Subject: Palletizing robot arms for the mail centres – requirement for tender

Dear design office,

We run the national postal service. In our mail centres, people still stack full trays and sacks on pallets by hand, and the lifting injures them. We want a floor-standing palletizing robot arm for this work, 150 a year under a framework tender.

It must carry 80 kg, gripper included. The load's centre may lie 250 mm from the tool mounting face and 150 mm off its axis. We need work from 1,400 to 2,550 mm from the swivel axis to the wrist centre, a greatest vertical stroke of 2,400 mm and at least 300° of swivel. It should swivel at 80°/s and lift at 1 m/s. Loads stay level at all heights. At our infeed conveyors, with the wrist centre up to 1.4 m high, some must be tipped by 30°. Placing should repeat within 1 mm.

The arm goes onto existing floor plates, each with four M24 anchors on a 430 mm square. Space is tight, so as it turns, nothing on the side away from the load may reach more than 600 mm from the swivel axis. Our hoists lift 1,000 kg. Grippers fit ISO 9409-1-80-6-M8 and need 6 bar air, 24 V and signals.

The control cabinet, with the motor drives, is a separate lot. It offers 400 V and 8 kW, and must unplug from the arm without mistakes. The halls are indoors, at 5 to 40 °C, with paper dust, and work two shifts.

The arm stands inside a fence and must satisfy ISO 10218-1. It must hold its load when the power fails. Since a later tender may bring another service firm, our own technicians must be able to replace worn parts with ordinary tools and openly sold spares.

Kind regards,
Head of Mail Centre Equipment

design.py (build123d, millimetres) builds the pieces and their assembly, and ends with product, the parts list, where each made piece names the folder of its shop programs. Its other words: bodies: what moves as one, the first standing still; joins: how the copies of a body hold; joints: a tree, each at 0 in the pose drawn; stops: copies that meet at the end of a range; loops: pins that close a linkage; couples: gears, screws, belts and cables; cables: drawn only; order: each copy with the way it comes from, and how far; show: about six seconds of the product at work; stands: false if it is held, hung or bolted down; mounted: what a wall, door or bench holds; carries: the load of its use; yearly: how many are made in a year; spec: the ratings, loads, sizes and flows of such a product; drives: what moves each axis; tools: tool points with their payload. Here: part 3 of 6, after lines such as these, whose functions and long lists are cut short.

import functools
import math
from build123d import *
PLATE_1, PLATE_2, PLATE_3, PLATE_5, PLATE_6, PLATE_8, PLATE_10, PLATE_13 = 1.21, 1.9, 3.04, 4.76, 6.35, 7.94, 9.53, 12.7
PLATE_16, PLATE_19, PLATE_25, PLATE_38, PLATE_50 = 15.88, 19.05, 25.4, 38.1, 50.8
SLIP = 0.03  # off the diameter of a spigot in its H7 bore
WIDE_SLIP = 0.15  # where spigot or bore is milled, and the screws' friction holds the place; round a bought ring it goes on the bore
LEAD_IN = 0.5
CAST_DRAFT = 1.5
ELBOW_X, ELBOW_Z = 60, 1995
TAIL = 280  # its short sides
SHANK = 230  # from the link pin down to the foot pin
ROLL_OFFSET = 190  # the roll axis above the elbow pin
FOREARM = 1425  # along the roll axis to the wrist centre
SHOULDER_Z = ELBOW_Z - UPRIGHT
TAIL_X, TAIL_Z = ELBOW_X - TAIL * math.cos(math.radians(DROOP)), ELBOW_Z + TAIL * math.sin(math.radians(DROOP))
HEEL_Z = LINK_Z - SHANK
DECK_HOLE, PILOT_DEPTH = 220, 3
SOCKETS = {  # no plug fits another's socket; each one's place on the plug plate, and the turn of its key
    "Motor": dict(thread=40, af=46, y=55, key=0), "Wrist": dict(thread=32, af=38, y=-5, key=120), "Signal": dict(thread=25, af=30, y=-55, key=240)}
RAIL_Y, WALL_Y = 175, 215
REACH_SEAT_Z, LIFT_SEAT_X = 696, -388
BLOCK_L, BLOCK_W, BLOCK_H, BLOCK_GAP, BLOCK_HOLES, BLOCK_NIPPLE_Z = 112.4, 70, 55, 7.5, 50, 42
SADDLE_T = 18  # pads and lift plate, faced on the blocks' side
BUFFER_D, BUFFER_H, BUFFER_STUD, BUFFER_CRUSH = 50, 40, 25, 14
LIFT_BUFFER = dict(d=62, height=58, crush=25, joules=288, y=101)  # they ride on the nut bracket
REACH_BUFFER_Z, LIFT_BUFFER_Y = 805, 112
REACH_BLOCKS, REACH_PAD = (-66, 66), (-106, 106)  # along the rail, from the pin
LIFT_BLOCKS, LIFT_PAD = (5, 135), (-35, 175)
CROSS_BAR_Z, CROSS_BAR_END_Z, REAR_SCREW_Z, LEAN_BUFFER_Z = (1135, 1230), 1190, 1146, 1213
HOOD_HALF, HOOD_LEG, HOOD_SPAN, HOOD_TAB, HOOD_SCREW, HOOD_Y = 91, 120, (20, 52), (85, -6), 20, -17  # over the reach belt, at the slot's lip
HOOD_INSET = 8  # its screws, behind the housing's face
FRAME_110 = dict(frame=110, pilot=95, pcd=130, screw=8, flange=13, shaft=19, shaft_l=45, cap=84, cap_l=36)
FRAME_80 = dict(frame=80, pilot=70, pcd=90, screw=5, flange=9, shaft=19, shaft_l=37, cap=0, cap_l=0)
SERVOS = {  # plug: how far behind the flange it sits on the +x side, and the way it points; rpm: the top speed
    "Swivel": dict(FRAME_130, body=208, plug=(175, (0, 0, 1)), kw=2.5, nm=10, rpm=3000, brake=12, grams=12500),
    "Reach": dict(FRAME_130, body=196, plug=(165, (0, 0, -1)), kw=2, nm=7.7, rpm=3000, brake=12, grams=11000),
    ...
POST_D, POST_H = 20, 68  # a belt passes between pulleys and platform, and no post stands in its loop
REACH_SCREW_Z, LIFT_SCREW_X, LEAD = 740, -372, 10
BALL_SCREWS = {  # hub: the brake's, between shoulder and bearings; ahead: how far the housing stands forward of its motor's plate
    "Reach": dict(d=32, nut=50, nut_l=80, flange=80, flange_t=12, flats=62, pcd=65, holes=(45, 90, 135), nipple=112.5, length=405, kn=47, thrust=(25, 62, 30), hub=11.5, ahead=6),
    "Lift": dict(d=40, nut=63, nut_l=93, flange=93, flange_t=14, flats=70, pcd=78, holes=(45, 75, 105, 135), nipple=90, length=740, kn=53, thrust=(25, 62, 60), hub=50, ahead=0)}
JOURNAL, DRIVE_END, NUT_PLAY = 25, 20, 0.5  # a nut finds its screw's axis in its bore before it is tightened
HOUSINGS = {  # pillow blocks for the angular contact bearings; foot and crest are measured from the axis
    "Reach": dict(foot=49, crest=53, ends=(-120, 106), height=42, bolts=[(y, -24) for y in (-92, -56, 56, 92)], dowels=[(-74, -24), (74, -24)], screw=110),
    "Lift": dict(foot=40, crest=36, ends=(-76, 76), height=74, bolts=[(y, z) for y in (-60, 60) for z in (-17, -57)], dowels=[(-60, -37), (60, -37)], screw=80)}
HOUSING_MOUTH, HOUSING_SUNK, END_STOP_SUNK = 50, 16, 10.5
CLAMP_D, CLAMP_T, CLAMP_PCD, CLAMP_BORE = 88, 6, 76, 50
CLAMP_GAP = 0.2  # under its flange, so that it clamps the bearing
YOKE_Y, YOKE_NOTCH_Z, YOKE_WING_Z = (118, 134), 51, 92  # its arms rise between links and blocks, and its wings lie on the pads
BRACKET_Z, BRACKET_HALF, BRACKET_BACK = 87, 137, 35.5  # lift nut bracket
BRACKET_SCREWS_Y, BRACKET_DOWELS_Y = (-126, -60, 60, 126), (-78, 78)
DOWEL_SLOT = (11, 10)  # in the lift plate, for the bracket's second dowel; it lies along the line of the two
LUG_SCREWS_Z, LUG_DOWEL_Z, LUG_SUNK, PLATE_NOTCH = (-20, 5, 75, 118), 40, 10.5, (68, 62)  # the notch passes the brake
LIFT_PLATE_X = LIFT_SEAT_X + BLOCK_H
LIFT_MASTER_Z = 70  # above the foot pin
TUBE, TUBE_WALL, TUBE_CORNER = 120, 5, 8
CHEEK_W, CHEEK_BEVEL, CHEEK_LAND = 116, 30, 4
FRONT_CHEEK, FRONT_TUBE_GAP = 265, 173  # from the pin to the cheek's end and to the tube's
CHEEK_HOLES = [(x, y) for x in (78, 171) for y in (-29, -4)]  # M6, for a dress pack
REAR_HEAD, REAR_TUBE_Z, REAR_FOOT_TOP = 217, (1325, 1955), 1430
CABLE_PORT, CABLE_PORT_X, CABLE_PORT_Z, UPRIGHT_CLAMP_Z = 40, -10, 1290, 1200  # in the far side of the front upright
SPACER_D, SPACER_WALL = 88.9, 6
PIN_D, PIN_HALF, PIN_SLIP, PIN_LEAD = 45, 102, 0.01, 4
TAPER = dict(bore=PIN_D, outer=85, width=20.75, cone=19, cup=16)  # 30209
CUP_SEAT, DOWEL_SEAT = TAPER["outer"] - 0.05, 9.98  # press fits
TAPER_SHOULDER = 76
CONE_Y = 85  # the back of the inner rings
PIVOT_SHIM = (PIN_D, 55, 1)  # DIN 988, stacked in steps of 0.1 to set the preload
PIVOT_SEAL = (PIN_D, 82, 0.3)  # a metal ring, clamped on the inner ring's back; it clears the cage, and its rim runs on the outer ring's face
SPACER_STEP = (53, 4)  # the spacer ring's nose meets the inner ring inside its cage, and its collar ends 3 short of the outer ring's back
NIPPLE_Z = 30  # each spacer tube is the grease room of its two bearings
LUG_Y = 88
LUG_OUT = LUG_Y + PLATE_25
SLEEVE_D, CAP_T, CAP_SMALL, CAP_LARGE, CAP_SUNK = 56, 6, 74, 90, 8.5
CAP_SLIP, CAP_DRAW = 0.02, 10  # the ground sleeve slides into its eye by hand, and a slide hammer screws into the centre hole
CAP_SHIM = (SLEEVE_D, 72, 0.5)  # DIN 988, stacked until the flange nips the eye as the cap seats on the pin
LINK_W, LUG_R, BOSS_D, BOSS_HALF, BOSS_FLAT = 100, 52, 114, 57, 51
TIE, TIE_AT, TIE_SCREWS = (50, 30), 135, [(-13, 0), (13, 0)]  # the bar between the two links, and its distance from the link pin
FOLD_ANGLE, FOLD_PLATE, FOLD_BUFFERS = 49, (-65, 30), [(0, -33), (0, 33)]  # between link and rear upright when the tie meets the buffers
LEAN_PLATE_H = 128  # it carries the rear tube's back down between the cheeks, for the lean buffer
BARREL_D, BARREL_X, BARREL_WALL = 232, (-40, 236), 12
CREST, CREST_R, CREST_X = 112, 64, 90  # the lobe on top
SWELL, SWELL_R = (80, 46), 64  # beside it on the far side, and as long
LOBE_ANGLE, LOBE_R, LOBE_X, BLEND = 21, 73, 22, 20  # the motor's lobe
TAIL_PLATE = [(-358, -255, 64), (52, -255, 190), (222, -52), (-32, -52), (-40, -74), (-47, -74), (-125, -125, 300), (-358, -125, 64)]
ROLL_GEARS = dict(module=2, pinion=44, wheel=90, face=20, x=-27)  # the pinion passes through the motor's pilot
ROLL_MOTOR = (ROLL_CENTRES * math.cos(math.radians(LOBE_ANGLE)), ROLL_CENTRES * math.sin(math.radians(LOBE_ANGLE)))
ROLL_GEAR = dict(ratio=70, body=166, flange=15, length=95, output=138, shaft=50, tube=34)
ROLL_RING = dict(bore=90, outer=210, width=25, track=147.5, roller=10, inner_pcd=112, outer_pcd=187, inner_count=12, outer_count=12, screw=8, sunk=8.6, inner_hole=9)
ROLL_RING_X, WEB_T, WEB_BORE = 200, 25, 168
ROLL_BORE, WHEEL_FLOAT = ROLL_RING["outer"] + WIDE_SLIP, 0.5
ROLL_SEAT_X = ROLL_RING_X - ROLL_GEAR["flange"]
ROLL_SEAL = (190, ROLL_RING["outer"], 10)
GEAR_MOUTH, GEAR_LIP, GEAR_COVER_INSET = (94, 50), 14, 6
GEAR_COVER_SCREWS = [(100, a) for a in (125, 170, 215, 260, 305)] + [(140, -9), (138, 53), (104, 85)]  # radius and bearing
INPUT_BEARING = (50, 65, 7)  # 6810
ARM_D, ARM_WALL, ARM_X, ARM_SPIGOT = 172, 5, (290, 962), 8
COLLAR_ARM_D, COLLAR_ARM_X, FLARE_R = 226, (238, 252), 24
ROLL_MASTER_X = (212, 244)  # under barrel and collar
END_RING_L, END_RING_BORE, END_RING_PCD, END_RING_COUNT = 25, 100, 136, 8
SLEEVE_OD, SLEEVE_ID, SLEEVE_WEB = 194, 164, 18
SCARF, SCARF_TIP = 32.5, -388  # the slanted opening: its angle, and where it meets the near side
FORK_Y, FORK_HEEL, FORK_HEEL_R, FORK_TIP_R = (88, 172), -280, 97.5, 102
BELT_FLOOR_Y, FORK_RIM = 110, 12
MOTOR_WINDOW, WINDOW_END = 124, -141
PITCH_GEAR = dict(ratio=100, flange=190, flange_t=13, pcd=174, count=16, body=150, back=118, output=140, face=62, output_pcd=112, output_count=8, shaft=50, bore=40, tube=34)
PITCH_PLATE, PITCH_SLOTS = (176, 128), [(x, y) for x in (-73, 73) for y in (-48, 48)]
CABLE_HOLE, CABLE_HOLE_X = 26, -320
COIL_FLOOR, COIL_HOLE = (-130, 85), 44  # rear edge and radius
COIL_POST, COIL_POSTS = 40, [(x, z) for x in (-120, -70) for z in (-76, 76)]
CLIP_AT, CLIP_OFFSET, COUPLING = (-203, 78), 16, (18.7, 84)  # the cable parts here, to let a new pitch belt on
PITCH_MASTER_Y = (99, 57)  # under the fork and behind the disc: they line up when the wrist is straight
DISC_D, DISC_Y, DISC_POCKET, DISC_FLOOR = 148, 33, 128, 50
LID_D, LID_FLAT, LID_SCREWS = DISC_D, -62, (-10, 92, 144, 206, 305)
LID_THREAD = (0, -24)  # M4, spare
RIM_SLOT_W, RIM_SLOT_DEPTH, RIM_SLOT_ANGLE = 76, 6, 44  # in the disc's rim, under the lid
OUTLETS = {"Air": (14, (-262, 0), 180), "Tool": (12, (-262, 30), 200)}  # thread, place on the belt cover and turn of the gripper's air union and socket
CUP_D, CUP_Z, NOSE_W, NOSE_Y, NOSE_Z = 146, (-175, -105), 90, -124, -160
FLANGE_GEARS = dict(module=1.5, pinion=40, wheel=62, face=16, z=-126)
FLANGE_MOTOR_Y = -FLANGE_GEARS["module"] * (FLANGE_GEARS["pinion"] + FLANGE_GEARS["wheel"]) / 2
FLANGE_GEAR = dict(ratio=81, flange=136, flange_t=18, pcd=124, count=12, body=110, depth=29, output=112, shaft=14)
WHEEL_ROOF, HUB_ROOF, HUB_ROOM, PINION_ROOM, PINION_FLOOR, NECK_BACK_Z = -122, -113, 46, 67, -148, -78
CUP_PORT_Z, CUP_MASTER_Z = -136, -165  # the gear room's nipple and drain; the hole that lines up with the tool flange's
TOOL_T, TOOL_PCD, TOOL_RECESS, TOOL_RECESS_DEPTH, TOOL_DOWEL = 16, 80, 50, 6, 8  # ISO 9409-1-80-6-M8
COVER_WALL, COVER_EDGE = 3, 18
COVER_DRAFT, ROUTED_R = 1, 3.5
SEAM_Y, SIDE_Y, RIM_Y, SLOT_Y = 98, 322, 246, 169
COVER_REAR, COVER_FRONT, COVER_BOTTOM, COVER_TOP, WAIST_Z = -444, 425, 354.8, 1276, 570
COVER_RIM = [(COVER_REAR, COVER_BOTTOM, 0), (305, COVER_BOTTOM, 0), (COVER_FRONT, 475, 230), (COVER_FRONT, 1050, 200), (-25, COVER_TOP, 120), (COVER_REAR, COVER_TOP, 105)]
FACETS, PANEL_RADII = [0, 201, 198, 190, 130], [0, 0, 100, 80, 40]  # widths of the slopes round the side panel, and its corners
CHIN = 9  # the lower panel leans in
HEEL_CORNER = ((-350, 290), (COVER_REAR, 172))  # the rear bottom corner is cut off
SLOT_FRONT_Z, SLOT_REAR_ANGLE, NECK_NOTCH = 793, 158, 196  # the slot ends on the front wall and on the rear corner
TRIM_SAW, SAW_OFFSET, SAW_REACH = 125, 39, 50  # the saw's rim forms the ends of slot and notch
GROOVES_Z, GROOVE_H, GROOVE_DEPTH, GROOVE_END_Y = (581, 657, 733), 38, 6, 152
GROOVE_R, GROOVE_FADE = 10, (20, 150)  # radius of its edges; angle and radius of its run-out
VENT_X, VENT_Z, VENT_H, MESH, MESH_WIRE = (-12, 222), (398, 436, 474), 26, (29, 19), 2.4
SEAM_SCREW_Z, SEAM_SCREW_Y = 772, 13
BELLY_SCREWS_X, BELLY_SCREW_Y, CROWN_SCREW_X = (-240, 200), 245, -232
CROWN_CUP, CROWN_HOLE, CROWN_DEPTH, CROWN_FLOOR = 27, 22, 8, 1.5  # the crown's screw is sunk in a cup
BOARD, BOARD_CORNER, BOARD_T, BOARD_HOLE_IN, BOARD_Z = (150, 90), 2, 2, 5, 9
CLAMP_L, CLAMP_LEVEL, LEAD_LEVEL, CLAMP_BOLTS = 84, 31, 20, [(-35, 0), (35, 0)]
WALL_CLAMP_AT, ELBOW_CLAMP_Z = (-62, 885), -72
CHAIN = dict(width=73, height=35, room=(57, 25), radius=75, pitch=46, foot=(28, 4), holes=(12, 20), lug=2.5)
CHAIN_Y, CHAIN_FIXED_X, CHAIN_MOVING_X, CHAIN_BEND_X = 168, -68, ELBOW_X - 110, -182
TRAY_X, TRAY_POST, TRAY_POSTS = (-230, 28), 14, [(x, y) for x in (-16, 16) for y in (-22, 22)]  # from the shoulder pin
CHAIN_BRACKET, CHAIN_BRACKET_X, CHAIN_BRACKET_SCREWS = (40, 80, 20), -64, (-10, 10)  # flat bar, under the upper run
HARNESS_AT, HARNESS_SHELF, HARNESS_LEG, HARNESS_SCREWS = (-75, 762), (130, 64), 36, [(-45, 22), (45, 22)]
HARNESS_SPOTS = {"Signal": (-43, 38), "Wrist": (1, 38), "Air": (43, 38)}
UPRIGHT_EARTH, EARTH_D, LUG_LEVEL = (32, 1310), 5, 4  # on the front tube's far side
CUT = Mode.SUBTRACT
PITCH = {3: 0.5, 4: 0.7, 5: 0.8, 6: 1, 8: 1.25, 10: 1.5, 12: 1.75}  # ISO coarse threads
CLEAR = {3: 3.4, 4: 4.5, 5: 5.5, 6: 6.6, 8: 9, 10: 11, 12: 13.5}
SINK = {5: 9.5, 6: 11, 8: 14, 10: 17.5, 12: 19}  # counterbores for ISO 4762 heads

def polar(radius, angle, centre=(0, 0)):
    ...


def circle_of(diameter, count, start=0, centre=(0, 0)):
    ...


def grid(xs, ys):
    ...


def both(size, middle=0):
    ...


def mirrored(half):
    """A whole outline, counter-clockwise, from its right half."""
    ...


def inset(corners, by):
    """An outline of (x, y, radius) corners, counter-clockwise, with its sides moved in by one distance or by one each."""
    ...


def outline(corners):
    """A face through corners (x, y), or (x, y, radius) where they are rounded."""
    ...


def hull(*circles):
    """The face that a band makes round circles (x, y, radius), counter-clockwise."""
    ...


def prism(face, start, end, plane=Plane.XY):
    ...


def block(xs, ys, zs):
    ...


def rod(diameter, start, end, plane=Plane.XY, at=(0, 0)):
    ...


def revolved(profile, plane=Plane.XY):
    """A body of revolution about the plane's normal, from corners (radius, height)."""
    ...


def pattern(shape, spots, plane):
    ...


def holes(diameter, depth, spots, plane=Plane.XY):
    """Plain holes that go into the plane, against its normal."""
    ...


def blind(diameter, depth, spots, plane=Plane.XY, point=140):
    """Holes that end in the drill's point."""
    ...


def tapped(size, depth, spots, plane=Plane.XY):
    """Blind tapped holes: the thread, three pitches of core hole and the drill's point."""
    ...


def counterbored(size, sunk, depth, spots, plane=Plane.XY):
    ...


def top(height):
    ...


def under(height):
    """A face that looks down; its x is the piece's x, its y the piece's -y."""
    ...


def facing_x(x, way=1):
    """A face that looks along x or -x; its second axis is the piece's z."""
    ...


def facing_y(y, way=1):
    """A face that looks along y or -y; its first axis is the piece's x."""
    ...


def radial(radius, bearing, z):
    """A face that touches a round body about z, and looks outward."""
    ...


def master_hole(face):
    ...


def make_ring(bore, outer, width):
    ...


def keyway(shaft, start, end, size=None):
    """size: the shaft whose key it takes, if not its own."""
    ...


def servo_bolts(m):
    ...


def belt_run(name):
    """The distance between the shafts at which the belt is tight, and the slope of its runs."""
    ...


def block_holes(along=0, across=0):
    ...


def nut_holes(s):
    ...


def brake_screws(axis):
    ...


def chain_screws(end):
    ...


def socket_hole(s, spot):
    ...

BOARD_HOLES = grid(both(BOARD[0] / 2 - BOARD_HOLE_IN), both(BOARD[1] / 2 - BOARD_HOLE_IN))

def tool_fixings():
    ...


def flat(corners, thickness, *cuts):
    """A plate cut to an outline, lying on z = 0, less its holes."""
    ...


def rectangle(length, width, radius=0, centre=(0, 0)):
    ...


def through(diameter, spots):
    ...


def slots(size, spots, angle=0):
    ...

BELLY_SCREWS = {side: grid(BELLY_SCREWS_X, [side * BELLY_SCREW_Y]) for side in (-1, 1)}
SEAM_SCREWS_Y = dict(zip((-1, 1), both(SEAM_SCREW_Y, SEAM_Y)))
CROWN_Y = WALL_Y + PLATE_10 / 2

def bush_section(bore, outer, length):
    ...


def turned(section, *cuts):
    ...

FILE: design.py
def make_post():
    return turned(bush_section(CLEAR[10], POST_D, POST_H))


CLAMP_SCREWS = circle_of(CLAMP_PCD, 4, 45)


def seat(diameter, depth, plane, at=(0, 0)):
    """A bore with a lead-in."""
    r = diameter / 2
    return pattern(revolved([(0, 0), (r + LEAD_IN, 0), (r, -LEAD_IN), (r, -depth), (0, -depth)]), [at], plane)


def thrust_housing(axis, *fixings):
    """Its foot, at -x, is dowelled and screwed to its ladder; the brake lies on its back."""
    h, (_, outer, width) = HOUSINGS[axis], BALL_SCREWS[axis]["thrust"]
    with BuildPart() as housing:
        add(block((-h["foot"], h["crest"]), h["ends"], (-h["height"], 0)))
        add(seat(outer, CLAMP_T + width, top(0)), mode=CUT)
        add(holes(HOUSING_MOUTH, h["height"], [(0, 0)]) + tapped(6, 12, CLAMP_SCREWS) + tapped(6, 12, brake_screws(axis), under(-h["height"])), mode=CUT)
        add(counterbored(12, HOUSING_SUNK, h["foot"] + h["crest"], h["bolts"], facing_x(h["crest"])) + blind(10, 18, h["dowels"], facing_x(-h["foot"], -1)), mode=CUT)
        for cut in fixings:
            add(cut, mode=CUT)
    return housing.part


def make_screw_housing():
    """It also carries the hood and the covers' front standoffs."""
    return thrust_housing("Reach", tapped(5, 12, grid(both(HOOD_SCREW, -HOOD_Y), [-HOOD_INSET]), facing_x(HOUSINGS["Reach"]["crest"])), tapped(5, 11, [(SEAM_SCREW_Z - REACH_SCREW_Z, -y) for y in SEAM_SCREWS_Y.values()]))


def make_lift_housing():
    return thrust_housing("Lift")


def clamp_section():
    spigot = BALL_SCREWS["Reach"]["thrust"][1] / 2 - 0.05
    return [(CLAMP_BORE / 2, -CLAMP_T), (spigot - LEAD_IN, -CLAMP_T), (spigot, LEAD_IN - CLAMP_T), (spigot, CLAMP_GAP), (CLAMP_D / 2, CLAMP_GAP), (CLAMP_D / 2, CLAMP_T - LEAD_IN), (CLAMP_D / 2 - LEAD_IN, CLAMP_T), (CLAMP_BORE / 2, CLAMP_T)]


def make_clamp_ring():
    return turned(clamp_section(), through(CLEAR[6], CLAMP_SCREWS))


def make_chain_bracket():
    """The chain's foot lies on z = 0; the end at y = 0 is screwed to the far wall."""
    width, length, thickness = CHAIN_BRACKET
    with BuildPart() as bar:
        add(block(both(width / 2), (-length, 0), (-thickness, 0)))
        add(tapped(5, 11, [(x, y + CHAIN_Y - WALL_Y) for x, y in chain_screws(CHAIN_FIXED_X - CHAIN_BRACKET_X)]) + tapped(6, 14, grid(CHAIN_BRACKET_SCREWS, [thickness / 2]), facing_y(0)), mode=CUT)
    return bar.part


def harness_holes():
    return [socket_hole(SOCKETS[name], HARNESS_SPOTS[name]) for name in ("Signal", "Wrist")] + through(OUTLETS["Air"][0] + 0.5, [HARNESS_SPOTS["Air"]])


def make_harness_bracket():
    """The sockets' collars lie on z = 0, and the leg stands on the wall, at y = 0."""
    (length, width), t = HARNESS_SHELF, PLATE_3
    with BuildPart() as bracket:
        with BuildSketch(Plane.YZ):
            add(outline([(0, -t, 2 * t), (width, -t), (width, 0), (t, 0, t), (t, HARNESS_LEG), (0, HARNESS_LEG)]))
        extrude(amount=length / 2, both=True)
        add(harness_holes() + holes(CLEAR[5], t, HARNESS_SCREWS, facing_y(0, -1)), mode=CUT)
    return bracket.part


# ---------------------------------------------------------------- carriages
PAD_Z = REACH_SEAT_Z + BLOCK_H
YOKE_MASTER = Plane((-RAIL_Y - BLOCK_W / 2, REACH_BUFFER_Z - REACH_SCREW_Z, PLATE_50 / 2), z_dir=(-1, 0, 0))
PLATE_MASTER = Plane((RAIL_Y + BLOCK_W / 2, LIFT_MASTER_Z, SADDLE_T / 2), z_dir=(1, 0, 0))


def make_reach_yoke():
    """Its origin is the screw's axis, y up; the nut's flange seats on the top face. Its wings bear on the pads, and meet the buffers."""
    s, pin, (inner, outer) = BALL_SCREWS["Reach"], SHOULDER_Z - REACH_SCREW_Z, YOKE_Y
    pad, tip = PAD_Z + SADDLE_T - REACH_SCREW_Z, RAIL_Y + BLOCK_W / 2
    with BuildPart() as yoke:
        with BuildSketch():
            add(outline(mirrored([(60, -33, 30), (outer, -7, 20), (outer, pad, 3), (tip, pad), (tip, YOKE_WING_Z), (inner, YOKE_WING_Z), (inner, YOKE_NOTCH_Z, 12), (50, YOKE_NOTCH_Z, 6), (50, pin - BOSS_FLAT)])))
        extrude(amount=PLATE_50)
        add(seat(s["nut"] + NUT_PLAY, PLATE_50, top(PLATE_50)) + tapped(8, 16, [(y, x) for x, y in nut_holes(s)], top(PLATE_50)), mode=CUT)
        add(tapped(5, 11, [(-CHAIN_Y - y, x - PLATE_50 / 2) for x, y in TRAY_POSTS], facing_y(YOKE_WING_Z)) + master_hole(YOKE_MASTER), mode=CUT)
    return yoke.part


def make_chain_tray():
    """Its origin lies under the chain, beside the shoulder pin."""
    return flat(rectangle(TRAY_X[1] - TRAY_X[0], CHAIN["width"], 8, (sum(TRAY_X) / 2, 0)), PLATE_5, through(CLEAR[5], TRAY_POSTS), through(5, chain_screws(CHAIN_MOVING_X - ELBOW_X)))


def boss_section():
    half = [(TAPER_SHOULDER / 2, BOSS_HALF), (BOSS_D / 2 - 1, BOSS_HALF), (BOSS_D / 2, BOSS_HALF - 1)]
    return half + [(x, -z) for x, z in half[::-1]]


BOSS_PORT = radial(BOSS_D / 2, 0, 0)


def make_reach_boss():
    return turned(boss_section(), block(both(BOSS_D), (-BOSS_D, -BOSS_FLAT), both(BOSS_D)), rod(6, -BOSS_D / 2, 0, BOSS_PORT), *[seat(CUP_SEAT, TAPER["width"], face) for face in (top(BOSS_HALF), under(-BOSS_HALF))])


PAD_BOLTS = [spot for x in REACH_BLOCKS for spot in block_holes(x)]


def make_reach_pad():
    """Its origin lies over the rail."""
    return flat(rectangle(REACH_PAD[1] - REACH_PAD[0], BLOCK_W, 4), SADDLE_T, through(CLEAR[8], PAD_BOLTS))


LIFT_BOLTS = [spot for y in both(RAIL_Y) for z in LIFT_BLOCKS for spot in block_holes(y, z)]
LIFT_FACE_X = LIFT_PLATE_X + SADDLE_T
LUG_BOLTS, LUG_DOWELS = [grid(both(LUG_Y + PLATE_25 / 2), zs) for zs in ([-z for z in LUG_SCREWS_Z], [LUG_DOWEL_Z])]
BRACKET_BOLTS, BRACKET_DOWELS = [grid(ys, [BRACKET_Z + PLATE_50 / 2]) for ys in (BRACKET_SCREWS_Y, BRACKET_DOWELS_Y)]


def lift_plate_outline():
    half = RAIL_Y + BLOCK_W / 2
    return mirrored([(*PLATE_NOTCH, 15), (PLATE_NOTCH[0], LIFT_PAD[0], 4), (half, LIFT_PAD[0], 4), (half, LIFT_PAD[1], 4)])


def dowel_slot():
    (length, width), (x, y) = DOWEL_SLOT, BRACKET_DOWELS[1]
    return hull(*[(end, y, width / 2) for end in both((length - width) / 2, x)])


def make_lift_plate():
    """x is the product's y, y the height above the foot pin. Blocks and nut bracket lie on its faced side, z = 0."""
    return flat(lift_plate_outline(), SADDLE_T, through(CLEAR[8], LIFT_BOLTS), through(CLEAR[12], BRACKET_BOLTS), through(10, BRACKET_DOWELS[:1] + LUG_DOWELS), prism(dowel_slot(), 0, SADDLE_T),
                counterbored(10, LUG_SUNK, SADDLE_T, LUG_BOLTS, under(0)), master_hole(PLATE_MASTER))


def lug_outline(stock=0):
    back = LIFT_FACE_X - TAIL_X
    return (hull((back - 40, LIFT_PAD[0] + 7, 1), (0, 0, LUG_R), (back - 40, 160, 1)) - outline(rectangle(200, 400, 0, (back - stock - 100, 0)))).faces()[0]


def make_lift_lug():
    edge, level = facing_x(LIFT_FACE_X - TAIL_X, -1), [PLATE_25 / 2]
    return flat(lug_outline(), PLATE_25, seat(SLEEVE_D, PLATE_25, top(PLATE_25)) + seat(SLEEVE_D, 1, under(0)), tapped(10, 25, grid([-z for z in LUG_SCREWS_Z], level), edge), blind(DOWEL_SEAT, 18, grid([-LUG_DOWEL_Z], level), edge))


def make_nut_bracket():
    """Its ends meet the lower buffers, and carry the upper ones."""
    s, front, level = BALL_SCREWS["Lift"], LIFT_PLATE_X - LIFT_SCREW_X, [PLATE_50 / 2]
    corners = [(-BRACKET_BACK, -BRACKET_HALF), (front, -BRACKET_HALF), (front, BRACKET_HALF), (-BRACKET_BACK, BRACKET_HALF)]
    return flat(corners, PLATE_50, seat(s["nut"] + NUT_PLAY, PLATE_50, top(PLATE_50)), tapped(8, 20, nut_holes(s), top(PLATE_50)), tapped(12, BUFFER_STUD + 3, grid([0], both(LIFT_BUFFER["y"])), top(PLATE_50)),
                tapped(12, 25, grid(BRACKET_SCREWS_Y, level), facing_x(front)), blind(DOWEL_SEAT, 18, grid(BRACKET_DOWELS_Y, level), facing_x(front)))


# ---------------------------------------------------------------- uprights, links and pivots
def box_tube(length, *cuts):
    with BuildPart() as tube:
        with BuildSketch():
            RectangleRounded(TUBE, TUBE, TUBE_CORNER)
            RectangleRounded(TUBE - 2 * TUBE_WALL, TUBE - 2 * TUBE_WALL, TUBE_CORNER - TUBE_WALL, mode=CUT)
        extrude(amount=length)
        for cut in cuts:
            add(cut, mode=CUT)
    return tube.part


FRONT_TUBE_Z = (SHOULDER_Z + FRONT_TUBE_GAP, ELBOW_Z - FRONT_TUBE_GAP)


def make_front_tube():
    foot = FRONT_TUBE_Z[0]
    spots = [(CABLE_PORT, CABLE_PORT_X, CABLE_PORT_Z), (6, *UPRIGHT_EARTH)] + [(5, CABLE_PORT_X + x, UPRIGHT_CLAMP_Z) for x, _ in CLAMP_BOLTS]
    return box_tube(FRONT_TUBE_Z[1] - foot, [rod(diameter, 0, -TUBE, Plane.XZ, (across, height - foot)) for diameter, across, height in spots])


def make_rear_tube():
    return box_tube(REAR_TUBE_Z[1] - REAR_TUBE_Z[0])

CUP_FLOOR = CONE_Y - TAPER["width"] - TUBE / 2


def cheek_outline(length):
    half = CHEEK_W / 2
    return [(-half, -half, half), (length, -half), (length, half), (-half, half, half)]


def cheek(length, pins=(0,), dress=()):
    """The first pin at the origin, the bevelled end at +x, the outer face up."""
    run = (PLATE_25 - CHEEK_LAND) * math.tan(math.radians(CHEEK_BEVEL))
    with BuildPart() as plate:
        with BuildSketch():
            add(outline(cheek_outline(length)))
        extrude(amount=PLATE_25)
        add(prism(outline([(length, CHEEK_LAND), (length, PLATE_25), (length - run, PLATE_25)]), -CHEEK_W, CHEEK_W, Plane.XZ), mode=CUT)
        for x in pins:
            add(seat(CUP_SEAT, PLATE_25 - CUP_FLOOR, top(PLATE_25), (x, 0)) + through(TAPER_SHOULDER, [(x, 0)]), mode=CUT)
        if dress:
            add(tapped(6, 12, dress, top(PLATE_25)), mode=CUT)
    return plate.part


def make_front_cheek():
    return cheek(FRONT_CHEEK, dress=CHEEK_HOLES)


def make_rear_head_cheek():
    return cheek(REAR_HEAD)


def make_rear_foot_cheek():
    return cheek(REAR_FOOT_TOP - HEEL_Z, (0, SHANK))


SPACER_PORT = radial(SPACER_D / 2, 180, NIPPLE_Z)


def make_spacer_tube():
    with BuildPart() as tube:
        add(make_ring(SPACER_D - 2 * SPACER_WALL, SPACER_D, TUBE))
        add(rod(6, -2 * SPACER_WALL, 0, SPACER_PORT), mode=CUT)
    return tube.part


def make_fold_stop():
    """It stands aslant between the rear foot cheeks."""
    return flat(rectangle(FOLD_PLATE[1] - FOLD_PLATE[0], TUBE, 0, (sum(FOLD_PLATE) / 2, 0)), PLATE_19, through(10, FOLD_BUFFERS))


def make_lean_plate():
    return flat(rectangle(TUBE, LEAN_PLATE_H), PLATE_10)


def make_link():
    """The shoulder pin is at the origin."""
    return flat(hull((0, 0, LINK_W / 2), (TAIL, 0, LINK_W / 2)), PLATE_25, through(CLEAR[10], [(TAIL - TIE_AT + x, y) for x, y in TIE_SCREWS]), *[seat(SLEEVE_D, PLATE_25, top(PLATE_25), (x, 0)) for x in (0, TAIL)])


def make_link_tie():
    with BuildPart() as tie:
        Box(*TIE, 2 * LUG_Y)
        add(tapped(10, 22, TIE_SCREWS, top(LUG_Y)) + tapped(10, 22, TIE_SCREWS, under(-LUG_Y)), mode=CUT)
        add(holes(12, TIE[1], [(0, 0)], facing_y(TIE[1] / 2)), mode=CUT)  # M12 x 1, for the fold sensor
    return tie.part


def pin_section():
    r = PIN_D / 2 - PIN_SLIP / 2
    half = [(r, PIN_HALF - PIN_LEAD), (r - 1.5, PIN_HALF), (0, PIN_HALF)]
    return half + [(x, -z) for x, z in half[::-1]]


def make_pivot_pin():
    return turned(pin_section(), tapped(8, 20, [(0, 0)], top(PIN_HALF)), tapped(8, 20, [(0, 0)], under(-PIN_HALF)))


CAP_NOSE = CONE_Y + PIVOT_SEAL[2] + PIVOT_SHIM[2]


def cap_section(diameter, centre=CAP_DRAW):
    """z is the distance from the middle of the pin."""
    r, face, nose, collar = SLEEVE_D / 2 - CAP_SLIP / 2, LUG_OUT + CAP_T, CAP_NOSE, LUG_OUT + CAP_SHIM[2]
    return [(PIN_D / 2 + LEAD_IN, nose), (r - LEAD_IN, nose), (r, nose + LEAD_IN), (r, collar), (diameter / 2, collar), (diameter / 2, face - 1), (diameter / 2 - 1, face), (SINK[8] / 2, face), (SINK[8] / 2, face - CAP_SUNK),
            (centre / 2, face - CAP_SUNK), (centre / 2, PIN_HALF), (PIN_D / 2, PIN_HALF), (PIN_D / 2, nose + LEAD_IN)]


def make_pivot_cap():
    return turned(cap_section(CAP_SMALL))


def make_elbow_cap():
    return turned(cap_section(CAP_LARGE))


SPACER_RING = (PIN_D + 0.2, 64, CONE_Y - TAPER["cone"] - BOSS_HALF)  # faced to suit, for the preload of the carriage's pair; the pin keeps it on centre


def spacer_section():
    (r, big, length), nose, step = (SPACER_RING[0] / 2, SPACER_RING[1] / 2, SPACER_RING[2]), SPACER_STEP[0] / 2, SPACER_STEP[1]
    return [(r, 0), (big - LEAD_IN, 0), (big, LEAD_IN), (big, step), (nose, step), (nose, length - LEAD_IN), (nose - LEAD_IN, length), (r, length)]


def make_spacer_ring():
    return turned(spacer_section())


# ---------------------------------------------------------------- elbow
def blended_end(x):
    """What lies behind the front of a lobe, which runs into the barrel with a blend."""
    r = BARREL_D / 2 - 1
    return revolved([(0, BARREL_X[0] - 20), (260, BARREL_X[0] - 20), (260, x - 12), (r, x + 2, BLEND), (r, x + 2 * BLEND), (0, x + 2 * BLEND)], Plane.YZ)


def crest_section(less=0):
    return hull((0, 0, BARREL_D / 2 - 1.5 - less), (0, CREST, CREST_R - less))


def swell_section(less=0):
    return hull((0, 0, BARREL_D / 2 - 4 - less), (*SWELL, SWELL_R - less))


def lobe_section(less=0):
    return hull((0, 0, BARREL_D / 2 - 8 - less), (*ROLL_MOTOR, LOBE_R - less), (0, 70, 60 - less))


def elbow_skin(stock=0):
    """Barrel and lobes, with stock on the two end faces."""
    rear = BARREL_X[0] - stock
    lobes = [prism(section, rear, BARREL_X[1], Plane.YZ) & blended_end(x) for section, x in ((crest_section() + swell_section(), CREST_X), (lobe_section(), LOBE_X))]
    return rod(BARREL_D, rear, BARREL_X[1] + stock, Plane.YZ).fuse(*lobes).clean()


def elbow_room(stock=0):
    """The cored room, with stock in the bores at the front."""
    lip, web, bore, ring = BARREL_X[0] + GEAR_LIP, ROLL_SEAT_X - WEB_T, WEB_BORE / 2 - stock, ROLL_BORE / 2 - stock
    r = BARREL_D / 2 - BARREL_WALL
    barrel = revolved([(0, lip), (r, lip), (r, web, 4), (bore, web), (bore, ROLL_SEAT_X + stock), (ring, ROLL_SEAT_X + stock), (ring, BARREL_X[1] + 40), (0, BARREL_X[1] + 40)], Plane.YZ)
    mouth = prism(hull((0, 0, GEAR_MOUTH[0]), (*ROLL_MOTOR, GEAR_MOUTH[1])), BARREL_X[0] - 40, lip + 1, Plane.YZ)
    lobes = [prism(section(BARREL_WALL), lip, x, Plane.YZ) for section, x in ((crest_section, CREST_X - 16), (swell_section, CREST_X - 16), (lobe_section, LOBE_X - 18))]
    return barrel.fuse(mouth, *lobes).clean()


def tail_plate(side, stock=0):
    """Its edge has the pattern's draft."""
    rims = [Plane.XZ.offset(-side * y) * outline(inset(TAIL_PLATE, (y - LUG_Y) * math.tan(math.radians(CAST_DRAFT)))).outer_wire() for y in (LUG_Y, LUG_OUT + stock)]
    shoulder = TAIL_PLATE[2][1]
    return Solid.make_loft(rims, ruled=True) - prism(outline([(side * (LUG_OUT - 14), shoulder + 2), (side * (LUG_OUT + 7), shoulder + 2), (side * (LUG_OUT + 7), shoulder - 10)]), TAIL_PLATE[3][0] - 30, BARREL_X[1], Plane.YZ)


ELBOW_PINS = [(0, -ROLL_OFFSET), (-TAIL, -ROLL_OFFSET)]
COVER_BOLTS = [polar(*spot) for spot in GEAR_COVER_SCREWS]
BARREL_MASTER = Plane((ROLL_MASTER_X[0], 0, -BARREL_D / 2), z_dir=(0, 0, -1))


def make_elbow_housing():
    with BuildPart() as housing:
        add(elbow_skin())
        add([tail_plate(-1), tail_plate(1)])
        add(elbow_room(), mode=CUT)
        add(seat(ROLL_BORE, 1, facing_x(BARREL_X[1])), mode=CUT)
        for side in (-1, 1):
            for x, z in ELBOW_PINS:
                add(seat(SLEEVE_D, PLATE_25, facing_y(side * LUG_OUT, side), (x, -side * z)), mode=CUT)
        add(holes(8, WEB_T + 3, circle_of(ROLL_RING["outer_pcd"], ROLL_RING["outer_count"]), facing_x(ROLL_SEAT_X)), mode=CUT)
        add(tapped(6, 14, [(-y, z) for y, z in COVER_BOLTS], facing_x(BARREL_X[0], -1)), mode=CUT)
        add(master_hole(BARREL_MASTER), mode=CUT)
    return housing.part


ROLL_MOTOR_BOLTS = circle_of(FRAME_110["pcd"], 4, 45, ROLL_MOTOR)


def gear_cover_outline():
    return hull((0, 0, BARREL_D / 2 - GEAR_COVER_INSET), (*ROLL_MOTOR, LOBE_R))


def make_gear_cover():
    """x and y are the elbow's y and z; the top face lies on the housing."""
    return flat(gear_cover_outline(), PLATE_13, seat(INPUT_BEARING[1], INPUT_BEARING[2], top(PLATE_13)), through(INPUT_BEARING[1] - 5, [(0, 0)]), through(FRAME_110["pilot"], [ROLL_MOTOR]),
                through(8, ROLL_MOTOR_BOLTS), through(CLEAR[6], COVER_BOLTS), through(6, [GREASE_PORT, GREASE_DRAIN, ELBOW_EARTH]), through(5, [(a, ELBOW_CLAMP_Z) for a, _ in CLAMP_BOLTS]))


BACKLASH, GREASE_PORT, GREASE_DRAIN, ELBOW_EARTH = 0.1, (-20, 72), (58, -58), (-58, -30)


def teeth_outline(module, teeth):
    """Involute teeth of 20 degrees, one of them on +x."""
    pitch = module * teeth / 2
    base, root, tip = pitch * math.cos(math.radians(20)), pitch - 1.25 * module, pitch + module
    involute = lambda r: math.tan(math.acos(min(base / r, 1))) - math.acos(min(base / r, 1))
    half = lambda r: math.degrees((math.pi * module / 2 - BACKLASH) / (2 * pitch) + involute(pitch) - involute(r))
    edges = []
    for k in range(teeth):
        at = lambda r, way, k=k: polar(r, 360 * k / teeth + way * half(r))
        edges += [Edge.make_three_point_arc(at(root, -1), at(pitch, -1), at(tip, -1)), Edge.make_line(at(tip, -1), at(tip, 1)),
                  Edge.make_three_point_arc(at(tip, 1), at(pitch, 1), at(root, 1)), Edge.make_line(at(root, 1), at(root, -1, k + 1))]
    return Face(Wire(edges))


GEARS = {  # set, teeth, bore, hub diameter and length, set screw; the hub lies below z = 0
    "Roll pinion": (ROLL_GEARS, ROLL_GEARS["pinion"], FRAME_110["shaft"], 44, 14, 6),
    "Roll wheel": (ROLL_GEARS, ROLL_GEARS["wheel"], ROLL_GEAR["shaft"], 70, ROLL_GEARS["x"] - BARREL_X[0] - WHEEL_FLOAT, 0),
    "Flange pinion": (FLANGE_GEARS, FLANGE_GEARS["pinion"], FRAME_80["shaft"], 40, 12, 6),
    "Flange wheel": (FLANGE_GEARS, FLANGE_GEARS["wheel"], FLANGE_GEAR["shaft"], 34, 10, 5)}


def gear_section(name):
    """A wheel without a set screw is kept on its key by a nose that faces its bearing's inner ring."""
    pair, teeth, bore, hub, hub_l, screw = GEARS[name]
    tip, r = pair["module"] * (teeth / 2 + 1), bore / 2
    end = [(hub / 2, -hub_l)] if screw else [(r + 2, -hub_l), (r + 3, 1 - hub_l), (hub / 2, 1 - hub_l)]
    return [(r + LEAD_IN, -hub_l), *end, (hub / 2, 0), (tip, 0), (tip, pair["face"]), (r + LEAD_IN, pair["face"]), (r, pair["face"] - LEAD_IN), (r, LEAD_IN - hub_l)]


def gear(name):
    pair, teeth, bore, hub, hub_l, screw = GEARS[name]
    with BuildPart() as wheel:
        with BuildSketch(top(-hub_l)):
            add(teeth_outline(pair["module"], teeth))
        extrude(amount=hub_l + pair["face"])
        add(revolved([(r + (r > hub / 2), z) for r, z in gear_section(name)]), mode=Mode.INTERSECT)
        add(keyway(bore, -hub_l, pair["face"]), mode=CUT)
        if screw:
            add(rod(screw, 0, hub, Plane.YZ, (0, -hub_l / 2)), mode=CUT)
    return wheel.part


def make_roll_pinion():
    return gear("Roll pinion")


def make_roll_wheel():
    return gear("Roll wheel")


def make_flange_pinion():
    return gear("Flange pinion")


def make_flange_wheel():
    return gear("Flange wheel")


# ---------------------------------------------------------------- forearm: z is the distance along the roll axis
ARM_BORE = ARM_D - 2 * ARM_WALL
HUB_X = ROLL_RING_X + ROLL_RING["width"]
ARM_WEB_X = 250
COLLAR_MASTER = radial(COLLAR_ARM_D / 2, 270, ROLL_MASTER_X[1])


def forearm_flange_section():
    pilot, seal, spigot = ROLL_RING["bore"] / 2 - SLIP / 2, ROLL_SEAL[0] / 2, ARM_BORE / 2 - 0.1
    return [(30, HUB_X - PILOT_DEPTH), (pilot - LEAD_IN, HUB_X - PILOT_DEPTH), (pilot, HUB_X - PILOT_DEPTH + LEAD_IN), (pilot, HUB_X), (ROLL_GEAR["output"] / 2, HUB_X), (ROLL_GEAR["output"] / 2 + 2, HUB_X + 2), (seal - 1, HUB_X + 2), (seal, HUB_X + 3),
            (seal, COLLAR_ARM_X[0]), (COLLAR_ARM_D / 2, COLLAR_ARM_X[0]), (COLLAR_ARM_D / 2, COLLAR_ARM_X[1], 3), (ARM_D / 2, COLLAR_ARM_X[1], FLARE_R), (ARM_D / 2, ARM_X[0]), (spigot, ARM_X[0]), (spigot, ARM_X[0] + ARM_SPIGOT - 1),
            (spigot - 1, ARM_X[0] + ARM_SPIGOT), (spigot - 4, ARM_X[0] + ARM_SPIGOT), (spigot - 4, ARM_WEB_X, 8), (30, ARM_WEB_X)]


def make_forearm_flange():
    return turned(forearm_flange_section(), holes(8, ARM_WEB_X - HUB_X, circle_of(ROLL_RING["inner_pcd"], ROLL_RING["inner_count"]), top(ARM_WEB_X)), master_hole(COLLAR_MASTER))


def make_forearm_tube():
    return make_ring(ARM_BORE, ARM_D, ARM_X[1] - ARM_X[0])


END_BOLTS = circle_of(END_RING_PCD, END_RING_COUNT, 180 / END_RING_COUNT)


def end_ring_section():
    spigot, r = ARM_BORE / 2 - 0.1, ARM_D / 2 - WIDE_SLIP / 2
    return [(END_RING_BORE / 2, -ARM_SPIGOT), (spigot - 1, -ARM_SPIGOT), (spigot, 1 - ARM_SPIGOT), (spigot, 0), (r, 0), (r, END_RING_L - 1), (r - 1, END_RING_L), (END_RING_BORE / 2, END_RING_L)]


def make_end_ring():
    return turned(end_ring_section(), through(10, END_BOLTS))


# ---------------------------------------------------------------- fork and wrist
FORK_START = ARM_X[1] - FOREARM
WEB_X = (FORK_START + END_RING_L, FORK_START + END_RING_L + SLEEVE_WEB)
PITCH_MOTOR_X = -belt_run("Pitch")[0]
FORK_MASTER = Plane((0, PITCH_MASTER_Y[0], -FORK_TIP_R), z_dir=(0, 0, -1))
FORK_LID_SCREWS = ([polar(FORK_TIP_R - FORK_RIM / 2, angle) for angle in (-75, -25, 25, 75)] + [polar(FORK_HEEL_R - FORK_RIM / 2, angle, (FORK_HEEL, 0)) for angle in (105, 155, 205, 255)]
                   + grid([FORK_HEEL / 2], both((FORK_TIP_R + FORK_HEEL_R - FORK_RIM) / 2)))


def cheek_section(less=0):
    return hull((FORK_HEEL, 0, FORK_HEEL_R - less), (0, 0, FORK_TIP_R - less))


def fork_skin(stock=0):
    return rod(SLEEVE_OD, FORK_START - stock, FORK_HEEL + 60, Plane.YZ).fuse(prism(cheek_section(), -FORK_Y[1] - stock, 0, Plane.XZ)).clean()


SCARF_SLOPE = math.tan(math.radians(SCARF))
SCARF_FOOT = SCARF_TIP + (FORK_Y[0] + SLEEVE_OD / 2) / SCARF_SLOPE


def scarf(reach=200):
    """What the slanted face and the reducer's seat cut away."""
    near = -SLEEVE_OD / 2 - 20
    return prism(outline([(SCARF_TIP - 20 / SCARF_SLOPE, near), (reach, near), (reach, FORK_Y[0]), (SCARF_FOOT, FORK_Y[0])]), -reach, reach)


def fork_room(stock=0):
    bore = ARM_D / 2 - stock
    sleeve = revolved([(0, FORK_START - 40), (bore, FORK_START - 40), (bore, WEB_X[0] - stock), (END_RING_BORE / 2, WEB_X[0] - stock), (END_RING_BORE / 2, WEB_X[1]), (SLEEVE_ID / 2, WEB_X[1], 3), (SLEEVE_ID / 2, WINDOW_END), (0, WINDOW_END)], Plane.YZ)
    motor = prism(outline(rectangle(MOTOR_WINDOW, MOTOR_WINDOW, 8, (PITCH_MOTOR_X, 0))), -FORK_Y[1], 0, Plane.XZ)
    belt = prism(cheek_section(FORK_RIM), -FORK_Y[1] - 40, -BELT_FLOOR_Y, Plane.XZ)
    return sleeve.fuse(motor, belt, rod(PITCH_GEAR["body"] - 2 * stock, -FORK_Y[1], 20 - FORK_Y[0], Plane.XZ)).clean()


def make_fork():
    g = PITCH_GEAR
    with BuildPart() as fork:
        add(fork_skin())
        add([scarf(), fork_room()], mode=CUT)
        add(seat(ARM_D, 1, facing_x(FORK_START, -1)) + seat(g["body"], 1, facing_y(FORK_Y[0], -1)), mode=CUT)
        add(holes(CLEAR[10], SLEEVE_WEB, END_BOLTS, facing_x(WEB_X[0], -1)), mode=CUT)
        add(tapped(6, 13, circle_of(g["pcd"], g["count"], 180 / g["count"]), facing_y(FORK_Y[0], -1)), mode=CUT)
        add(tapped(5, 11, FORK_LID_SCREWS, facing_y(FORK_Y[1])), mode=CUT)
        add(tapped(6, 12, [(PITCH_MOTOR_X + x, z) for x, z in PITCH_SLOTS], facing_y(BELT_FLOOR_Y)), mode=CUT)
        add(tapped(5, 12, COIL_POSTS + [(CLIP_AT[0], -CLIP_AT[1])], facing_y(BELT_FLOOR_Y)), mode=CUT)
        add(holes(CABLE_HOLE, BELT_FLOOR_Y - 60, [(CABLE_HOLE_X, 0)], facing_y(BELT_FLOOR_Y)), mode=CUT)
        add(master_hole(FORK_MASTER), mode=CUT)
    return fork.part


def make_belt_cover():
    return flat(cheek_section(), PLATE_3, through(CLEAR[5], FORK_LID_SCREWS), *[through(size + 0.5, [spot]) for size, spot, _ in OUTLETS.values()])


def make_coil_floor():
    """It keeps the flange motor's cable off belt and pulley."""
    rear, r = COIL_FLOOR
    return flat([(rear, -r, 5), (r, -r, r), (r, r, r), (rear, r, 5)], PLATE_3, through(COIL_HOLE, [(0, 0)]), through(CLEAR[5], COIL_POSTS))


def make_pitch_motor_plate():
    return flat(rectangle(*PITCH_PLATE, 8), PLATE_10, through(FRAME_110["pilot"], [(0, 0)]), through(8, servo_bolts(FRAME_110)), slots(6, PITCH_SLOTS))


LID_BOLTS = [polar((DISC_D + DISC_POCKET) / 4, angle) for angle in LID_SCREWS]
DISC_BACK = PITCH_GEAR["face"] + PILOT_DEPTH
CABLE_GAP = 14  # where the cable leaves the disc, at the back
CUP_PORTS = [radial(CUP_D / 2, bearing, CUP_PORT_Z) for bearing in (90, 180)]
WRIST_MASTERS = [Plane((-DISC_D / 2, PITCH_MASTER_Y[1], 0), z_dir=(-1, 0, 0)), radial(CUP_D / 2, 90, CUP_MASTER_Z)]


def cup_side(bottom=CUP_Z[0]):
    """The cup and its neck, seen along x."""
    return [(-CUP_D, bottom), (CUP_D, bottom), (CUP_D, NECK_BACK_Z - 30), (DISC_BACK, NECK_BACK_Z), (DISC_BACK, -30), (DISC_Y, -30), (DISC_Y, CUP_Z[1], 16), (-CUP_D, CUP_Z[1])]


def nose_plan(end=NOSE_Y):
    return outline(mirrored([(NOSE_W / 2, end, 8), (NOSE_W / 2, 0)]))


def wrist_skin():
    """Disc, cup and the motor's nose."""
    cup = prism(outline(cup_side()), -CUP_D, CUP_D, Plane.YZ) & rod(CUP_D, CUP_Z[0] - 10, 0)
    return rod(DISC_D, -DISC_BACK, -DISC_Y, Plane.XZ).fuse(cup, prism(nose_plan(), NOSE_Z, CUP_Z[1])).clean()


def make_wrist_body():
    p, f = PITCH_GEAR, FLANGE_GEAR
    with BuildPart() as body:
        add(wrist_skin())
        add(seat(p["output"], PILOT_DEPTH, facing_y(DISC_BACK)) + holes(p["bore"], DISC_BACK, [(0, 0)], facing_y(DISC_BACK)), mode=CUT)
        add(holes(DISC_POCKET, DISC_FLOOR - DISC_Y, [(0, 0)], facing_y(DISC_Y, -1)), mode=CUT)
        add(block((-DISC_D, 0), (DISC_Y, DISC_FLOOR), both(CABLE_GAP / 2)), mode=CUT)
        add(Rot(0, -RIM_SLOT_ANGLE, 0) * block((0, DISC_D), (DISC_Y, DISC_Y + RIM_SLOT_DEPTH), both(RIM_SLOT_W / 2)), mode=CUT)
        add(holes(CLEAR[8], DISC_BACK - DISC_FLOOR, circle_of(p["output_pcd"], p["output_count"], 22.5), facing_y(DISC_FLOOR, -1)), mode=CUT)
        add(tapped(4, 9, LID_BOLTS, facing_y(DISC_Y, -1)), mode=CUT)
        add(holes(HUB_ROOM, HUB_ROOF - CUP_Z[0], [(0, 0)], under(CUP_Z[0])), mode=CUT)
        add(seat(f["body"], WHEEL_ROOF - CUP_Z[0], under(CUP_Z[0])) + tapped(5, 14, circle_of(f["pcd"], f["count"], 180 / f["count"]), under(CUP_Z[0])), mode=CUT)
        add(seat(FRAME_80["pilot"], PILOT_DEPTH + 1, top(CUP_Z[1]), (0, FLANGE_MOTOR_Y)) + holes(PINION_ROOM, CUP_Z[1] - PINION_FLOOR, [(0, FLANGE_MOTOR_Y)], top(CUP_Z[1])), mode=CUT)
        add(tapped(5, 12.5, circle_of(FRAME_80["pcd"], 4, 45, (0, FLANGE_MOTOR_Y)), top(CUP_Z[1])), mode=CUT)
        add([rod(6, -20, 0, port) for port in CUP_PORTS] + [hole for face in WRIST_MASTERS for hole in master_hole(face)], mode=CUT)
    return body.part


def make_wrist_cover():
    with BuildPart() as lid:
        with BuildSketch():
            Circle(LID_D / 2)
            with Locations((0, LID_FLAT - LID_D / 2)):
                Rectangle(LID_D / 3, LID_D, mode=CUT)
        extrude(amount=PLATE_3)
        add(through(CLEAR[4], LID_BOLTS) + through(4, [LID_THREAD]), mode=CUT)
    return lid.part


TOOL_SUNK = 10.5
TOOL_MASTER = radial(FLANGE_GEAR["output"] / 2, 90, TOOL_T / 2)


def tool_flange_section():
    r, pilot = FLANGE_GEAR["output"] / 2, TOOL_RECESS / 2 - SLIP / 2
    return [(0, TOOL_RECESS_DEPTH), (TOOL_RECESS / 2, TOOL_RECESS_DEPTH), (TOOL_RECESS / 2, LEAD_IN), (TOOL_RECESS / 2 + LEAD_IN, 0), (r - 1, 0), (r, 1), (r, TOOL_T - 1), (r - 1, TOOL_T), (pilot, TOOL_T),
            (pilot, TOOL_T + PILOT_DEPTH - LEAD_IN), (pilot - LEAD_IN, TOOL_T + PILOT_DEPTH), (0, TOOL_T + PILOT_DEPTH)]


def make_tool_flange():
    """ISO 9409-1-80-6-M8; the tool face is z = 0."""
    return turned(tool_flange_section(), through(8, circle_of(TOOL_PCD, 6, 30)), through(TOOL_DOWEL, [(TOOL_PCD / 2, 0)]), counterbored(10, TOOL_SUNK, TOOL_T, tool_fixings(), under(0)), master_hole(TOOL_MASTER))


# ---------------------------------------------------------------- covers: drawn on the near side, in the product's coordinates
LEAN = math.tan(math.radians(COVER_DRAFT))


@functools.cache
def cover_core(side):
    """The body less the radius of its edges, from a little beyond the seam outward."""
    edge, start, rise = COVER_EDGE, SEAM_Y * side - 40, SIDE_Y - RIM_Y
    rim = [(COVER_REAR, 0, 0), (COVER_FRONT, 0, 0), *COVER_RIM[3:]]

    def wall_at(y):
        return Plane.XZ.offset(y) * outline(inset(COVER_RIM, edge - LEAN * (RIM_Y - y))).outer_wire()

    def hood_at(y):
        share = (y - RIM_Y) / rise
        moved = inset(rim, [w * share + edge * math.hypot(w, rise) / rise for w in FACETS])
        return Plane.XZ.offset(y) * outline([(x, z, r and r + (small - r) * share - edge) for (x, z, _), (_, _, r), small in zip(moved, rim, PANEL_RADII)]).outer_wire()

    hood = Solid.make_loft([hood_at(RIM_Y - 60), hood_at(SIDE_Y - edge)], ruled=True) + block(both(700), (300, 60 - RIM_Y), (0, 1500))
    body = Solid.make_loft([wall_at(start), wall_at(SIDE_Y)], ruled=True) & hood
    chin = Plane((0, -SIDE_Y, WAIST_Z), z_dir=(0, -math.cos(math.radians(CHIN)), -math.sin(math.radians(CHIN))))
    waist, (a, b) = Vector(COVER_REAR, -RIM_Y, WAIST_Z), [Vector(x, -y, COVER_BOTTOM) for x, y in HEEL_CORNER]
    for plane in (chin, Plane(waist, z_dir=(b - waist).cross(a - waist))):
        body = body.split(plane.offset(-edge), Keep.BOTTOM)
    return body.solid()


def groove(under_skin):
    """It runs from the rear round the side to the front, and fades out at both ends; under_skin gives its back."""
    out, half = LEAN * (RIM_Y - GROOVE_END_Y), GROOVE_H / 2
    rear, front = (COVER_REAR - out, -GROOVE_END_Y), (COVER_FRONT + out, -GROOVE_END_Y)
    start = polar(45, 90 + GROOVE_FADE[0], rear)
    corners = [start, (*rear, GROOVE_FADE[1]), (COVER_REAR, -RIM_Y, COVER_EDGE), (COVER_REAR + FACETS[4], -SIDE_Y, COVER_EDGE), (COVER_FRONT - FACETS[1], -SIDE_Y, COVER_EDGE), (COVER_FRONT, -RIM_Y, COVER_EDGE),
               (*front, GROOVE_FADE[1]), polar(45, 90 - GROOVE_FADE[0], front)]
    path = Wire(outline(corners).edges().sort_by(Axis.Y)[:-1])
    section = inset(mirrored([(half - 7, -GROOVE_DEPTH, GROOVE_R), (half - 1, -1, GROOVE_R), (half + 9, 1.5), (half + 9, 8)]), -under_skin)  # across the groove, and out of the skin
    return Solid.sweep(Plane((*start, 0), (0, 0, 1), (*polar(1, GROOVE_FADE[0] - 90), 0)) * outline(section), path)


@functools.cache
def cover_skin(side, under_skin=0):
    return cover_core(side).offset_3d(None, COVER_EDGE - under_skin, kind=Kind.ARC).cut(*[Pos(0, 0, z + GROOVE_H / 2) * groove(under_skin) for z in GROOVES_Z])


def wall_out(y):
    """How far the draft carries the cover's wall outward at y."""
    return LEAN * (RIM_Y - y * (1 if y > SEAM_Y else -1))


def cover_holes(side):
    """The screw holes as faces that look outward, on the side that the cover lies on."""
    y = SEAM_SCREWS_Y[side]
    return [Plane((COVER_FRONT + wall_out(y), y, SEAM_SCREW_Z), z_dir=(1, 0, 0)), Plane((COVER_REAR - wall_out(y), y, REAR_SCREW_Z), z_dir=(-1, 0, 0)),
            *[Plane((x, y, COVER_BOTTOM - wall_out(y)), z_dir=(0, 0, -1)) for x, y in BELLY_SCREWS[side]]]


def crown_hole(side):
    return Plane((CROWN_SCREW_X, side * CROWN_Y, COVER_TOP + wall_out(side * CROWN_Y)))


def corner_centre(corner):
    return inset(COVER_RIM, COVER_RIM[corner][2])[corner][:2]


SLOT_ENDS = [(COVER_FRONT + SAW_OFFSET, SLOT_FRONT_Z + SAW_REACH), polar(COVER_RIM[5][2] + SAW_OFFSET, SLOT_REAR_ANGLE, corner_centre(5))]
NOTCH_ENDS = grid(both(NECK_NOTCH - SAW_REACH), [COVER_BOTTOM - SAW_OFFSET])


def cover(side):
    shell = (cover_skin(side) - cover_skin(side, COVER_WALL)) & block(both(700), (-SEAM_Y * side - 0.3, -400), (0, 1500))
    (front, low), (rear, high) = SLOT_ENDS
    with BuildPart() as half:
        add(shell if side < 0 else shell.mirror(Plane.XZ))
        add([block((0, front), both(SLOT_Y), (low, 1400)), block((rear, 0), both(SLOT_Y), (high, 1400)), *[rod(TRIM_SAW, -SLOT_Y, SLOT_Y, Plane.XZ, end) for end in SLOT_ENDS]], mode=CUT)
        add(prism(hull(*[(*end, TRIM_SAW / 2) for end in NOTCH_ENDS]), -NECK_NOTCH, NECK_NOTCH, Plane.XZ), mode=CUT)
        add([prism(outline(rectangle(VENT_X[1] - VENT_X[0], VENT_H, ROUTED_R, (sum(VENT_X) / 2, z + VENT_H / 2))), -400, 400, Plane.XZ) for z in VENT_Z], mode=CUT)
        add([rod(CLEAR[5], -10, 10, face) for face in cover_holes(side)] + [rod(CROWN_HOLE, -10, 10, crown_hole(side))], mode=CUT)
    return half.part


def make_near_cover():
    return cover(-1)


def make_far_cover():
    return cover(1)


MESH_SIZE = (VENT_X[1] - VENT_X[0] + 10, VENT_Z[-1] + VENT_H - VENT_Z[0] + 24)


def make_vent_mesh():
    (w, h), slant = MESH, math.hypot(*MESH)
    a, b = w / 2 - MESH_WIRE / 2 * slant / h, h / 2 - MESH_WIRE / 2 * slant / w
    spots = [(i * w / 2, j * h / 2) for i in range(-7, 8) for j in range(-5, 6) if (i + j) % 2 == 0]
    eyes = [outline([(x - a, y), (x, y - b), (x + a, y), (x, y + b)]).outer_wire() for x, y in spots]
    return flat(Face(outline(rectangle(*MESH_SIZE, 4)).outer_wire(), eyes), PLATE_1)


def make_board():
    return flat(rectangle(*BOARD, BOARD_CORNER), BOARD_T, through(3.2, BOARD_HOLES))


# ---------------------------------------------------------------- what each piece is
BLUE, WHITE, SILVER, BLACK, GREY = "#323f9a paint", "#e6e7e9 paint", "#c3c6ca paint", "#26282b paint", "#a9acb0 paint"
STEEL, BRIGHT = "mild steel S235", "bright steel"
PIECES = {}


def made(material, finish, *names, **words):
    PIECES.update({name: dict(folder=name.lower().replace(" ", "_"), material=material, finish=finish, **words) for name in names})


def bought(name, sold_as, grams, material="steel", finish="ground steel", **words):
    PIECES[name] = dict(bought=sold_as, material=material, finish=finish, grams=grams, **words)


def thread(size, start, end, male=False, pitch=None):
    return {"male": male, "d": size, "pitch": pitch or PITCH[size], "from": list(start), "to": list(end)}


def threads(size, spots, start, end):
    return [thread(size, (*spot, start), (*spot, end)) for spot in spots]


def port_thread(face, depth):
    return thread(6, [round(c, 3) for c in face.origin], [round(c, 3) for c in face.offset(-depth).origin])


made(STEEL, GREY, "Foot pad")
made(STEEL, BLUE, "Foot plate", "Pedestal side", "Pedestal front", "Pedestal back", "Pedestal rib", "Deck", "Neck", "Plug plate", "Swivel stop", "Swivel dog", "Rear tube")
made("ductile iron", BLUE, "Turntable")
made(STEEL, BLACK, "Platform", "Near wall", "Far wall", "Front wall", "Mid wall", "Front rib", "Rear wall", "Cross bar", "Buffer seat", "Belt hood", "Swivel guard", "Lift guard",
     "Rear gusset", "Reach bed", "Lift bed", "Thrust beam", "Bed tie", "Buffer block", "Chain tray", "Harness bracket", "Reach yoke", "Reach boss", "Reach pad", "Lift plate", "Lift lug", "Nut bracket", "Link", "Link tie")
made(STEEL, "blackened steel", "Chain bracket", "End stop", "Swivel motor plate", "Reach motor plate", "Lift motor plate", "Post", "Screw housing", "Lift housing", "Clamp ring", "Spacer ring", "Pitch motor plate")
made(STEEL, WHITE, "Front tube", "Front cheek", "Spacer tube", "Vent mesh")
made(STEEL, SILVER, "Rear head cheek", "Rear foot cheek", "Fold stop", "Lean plate", "Forearm flange", "Forearm tube", "End ring")
made("alloy steel 42CrMo4", "ground steel", "Pivot pin")
made("steel C45", BLUE, "Pivot cap", "Elbow cap")
made("steel C45", BRIGHT, *GEARS)
made("steel C45", "nickel", "Tool flange")
made("aluminium A356", SILVER, "Elbow housing", "Wrist body")
made("aluminium A356", SILVER, "Fork", inside="#3c3e41 paint")
made("aluminium 6061-T6", SILVER, "Gear cover", "Belt cover", "Wrist cover")
made("aluminium 6061-T6", "aluminium", "Coil floor")
made("ABS", "#e4e5e8 paint", "Near cover", "Far cover", inside="black plastic")
made("FR4", "green plastic", "Board")

for axis, m in SERVOS.items():
    sold_as = f"AC servo motor, frame {m['frame']}, 400 V {m['kw']} kW {m['nm']} N m, {m['rpm']} rpm, with 24 V spring brake of {m['brake']} N m and batteryless multi-turn absolute encoder"
    bought(f"{axis} motor", sold_as, round(0.75 * m["grams"]), finish="#2e2f31 paint")
    bought(f"{axis} rotor", sold_as, round(0.25 * m["grams"]))
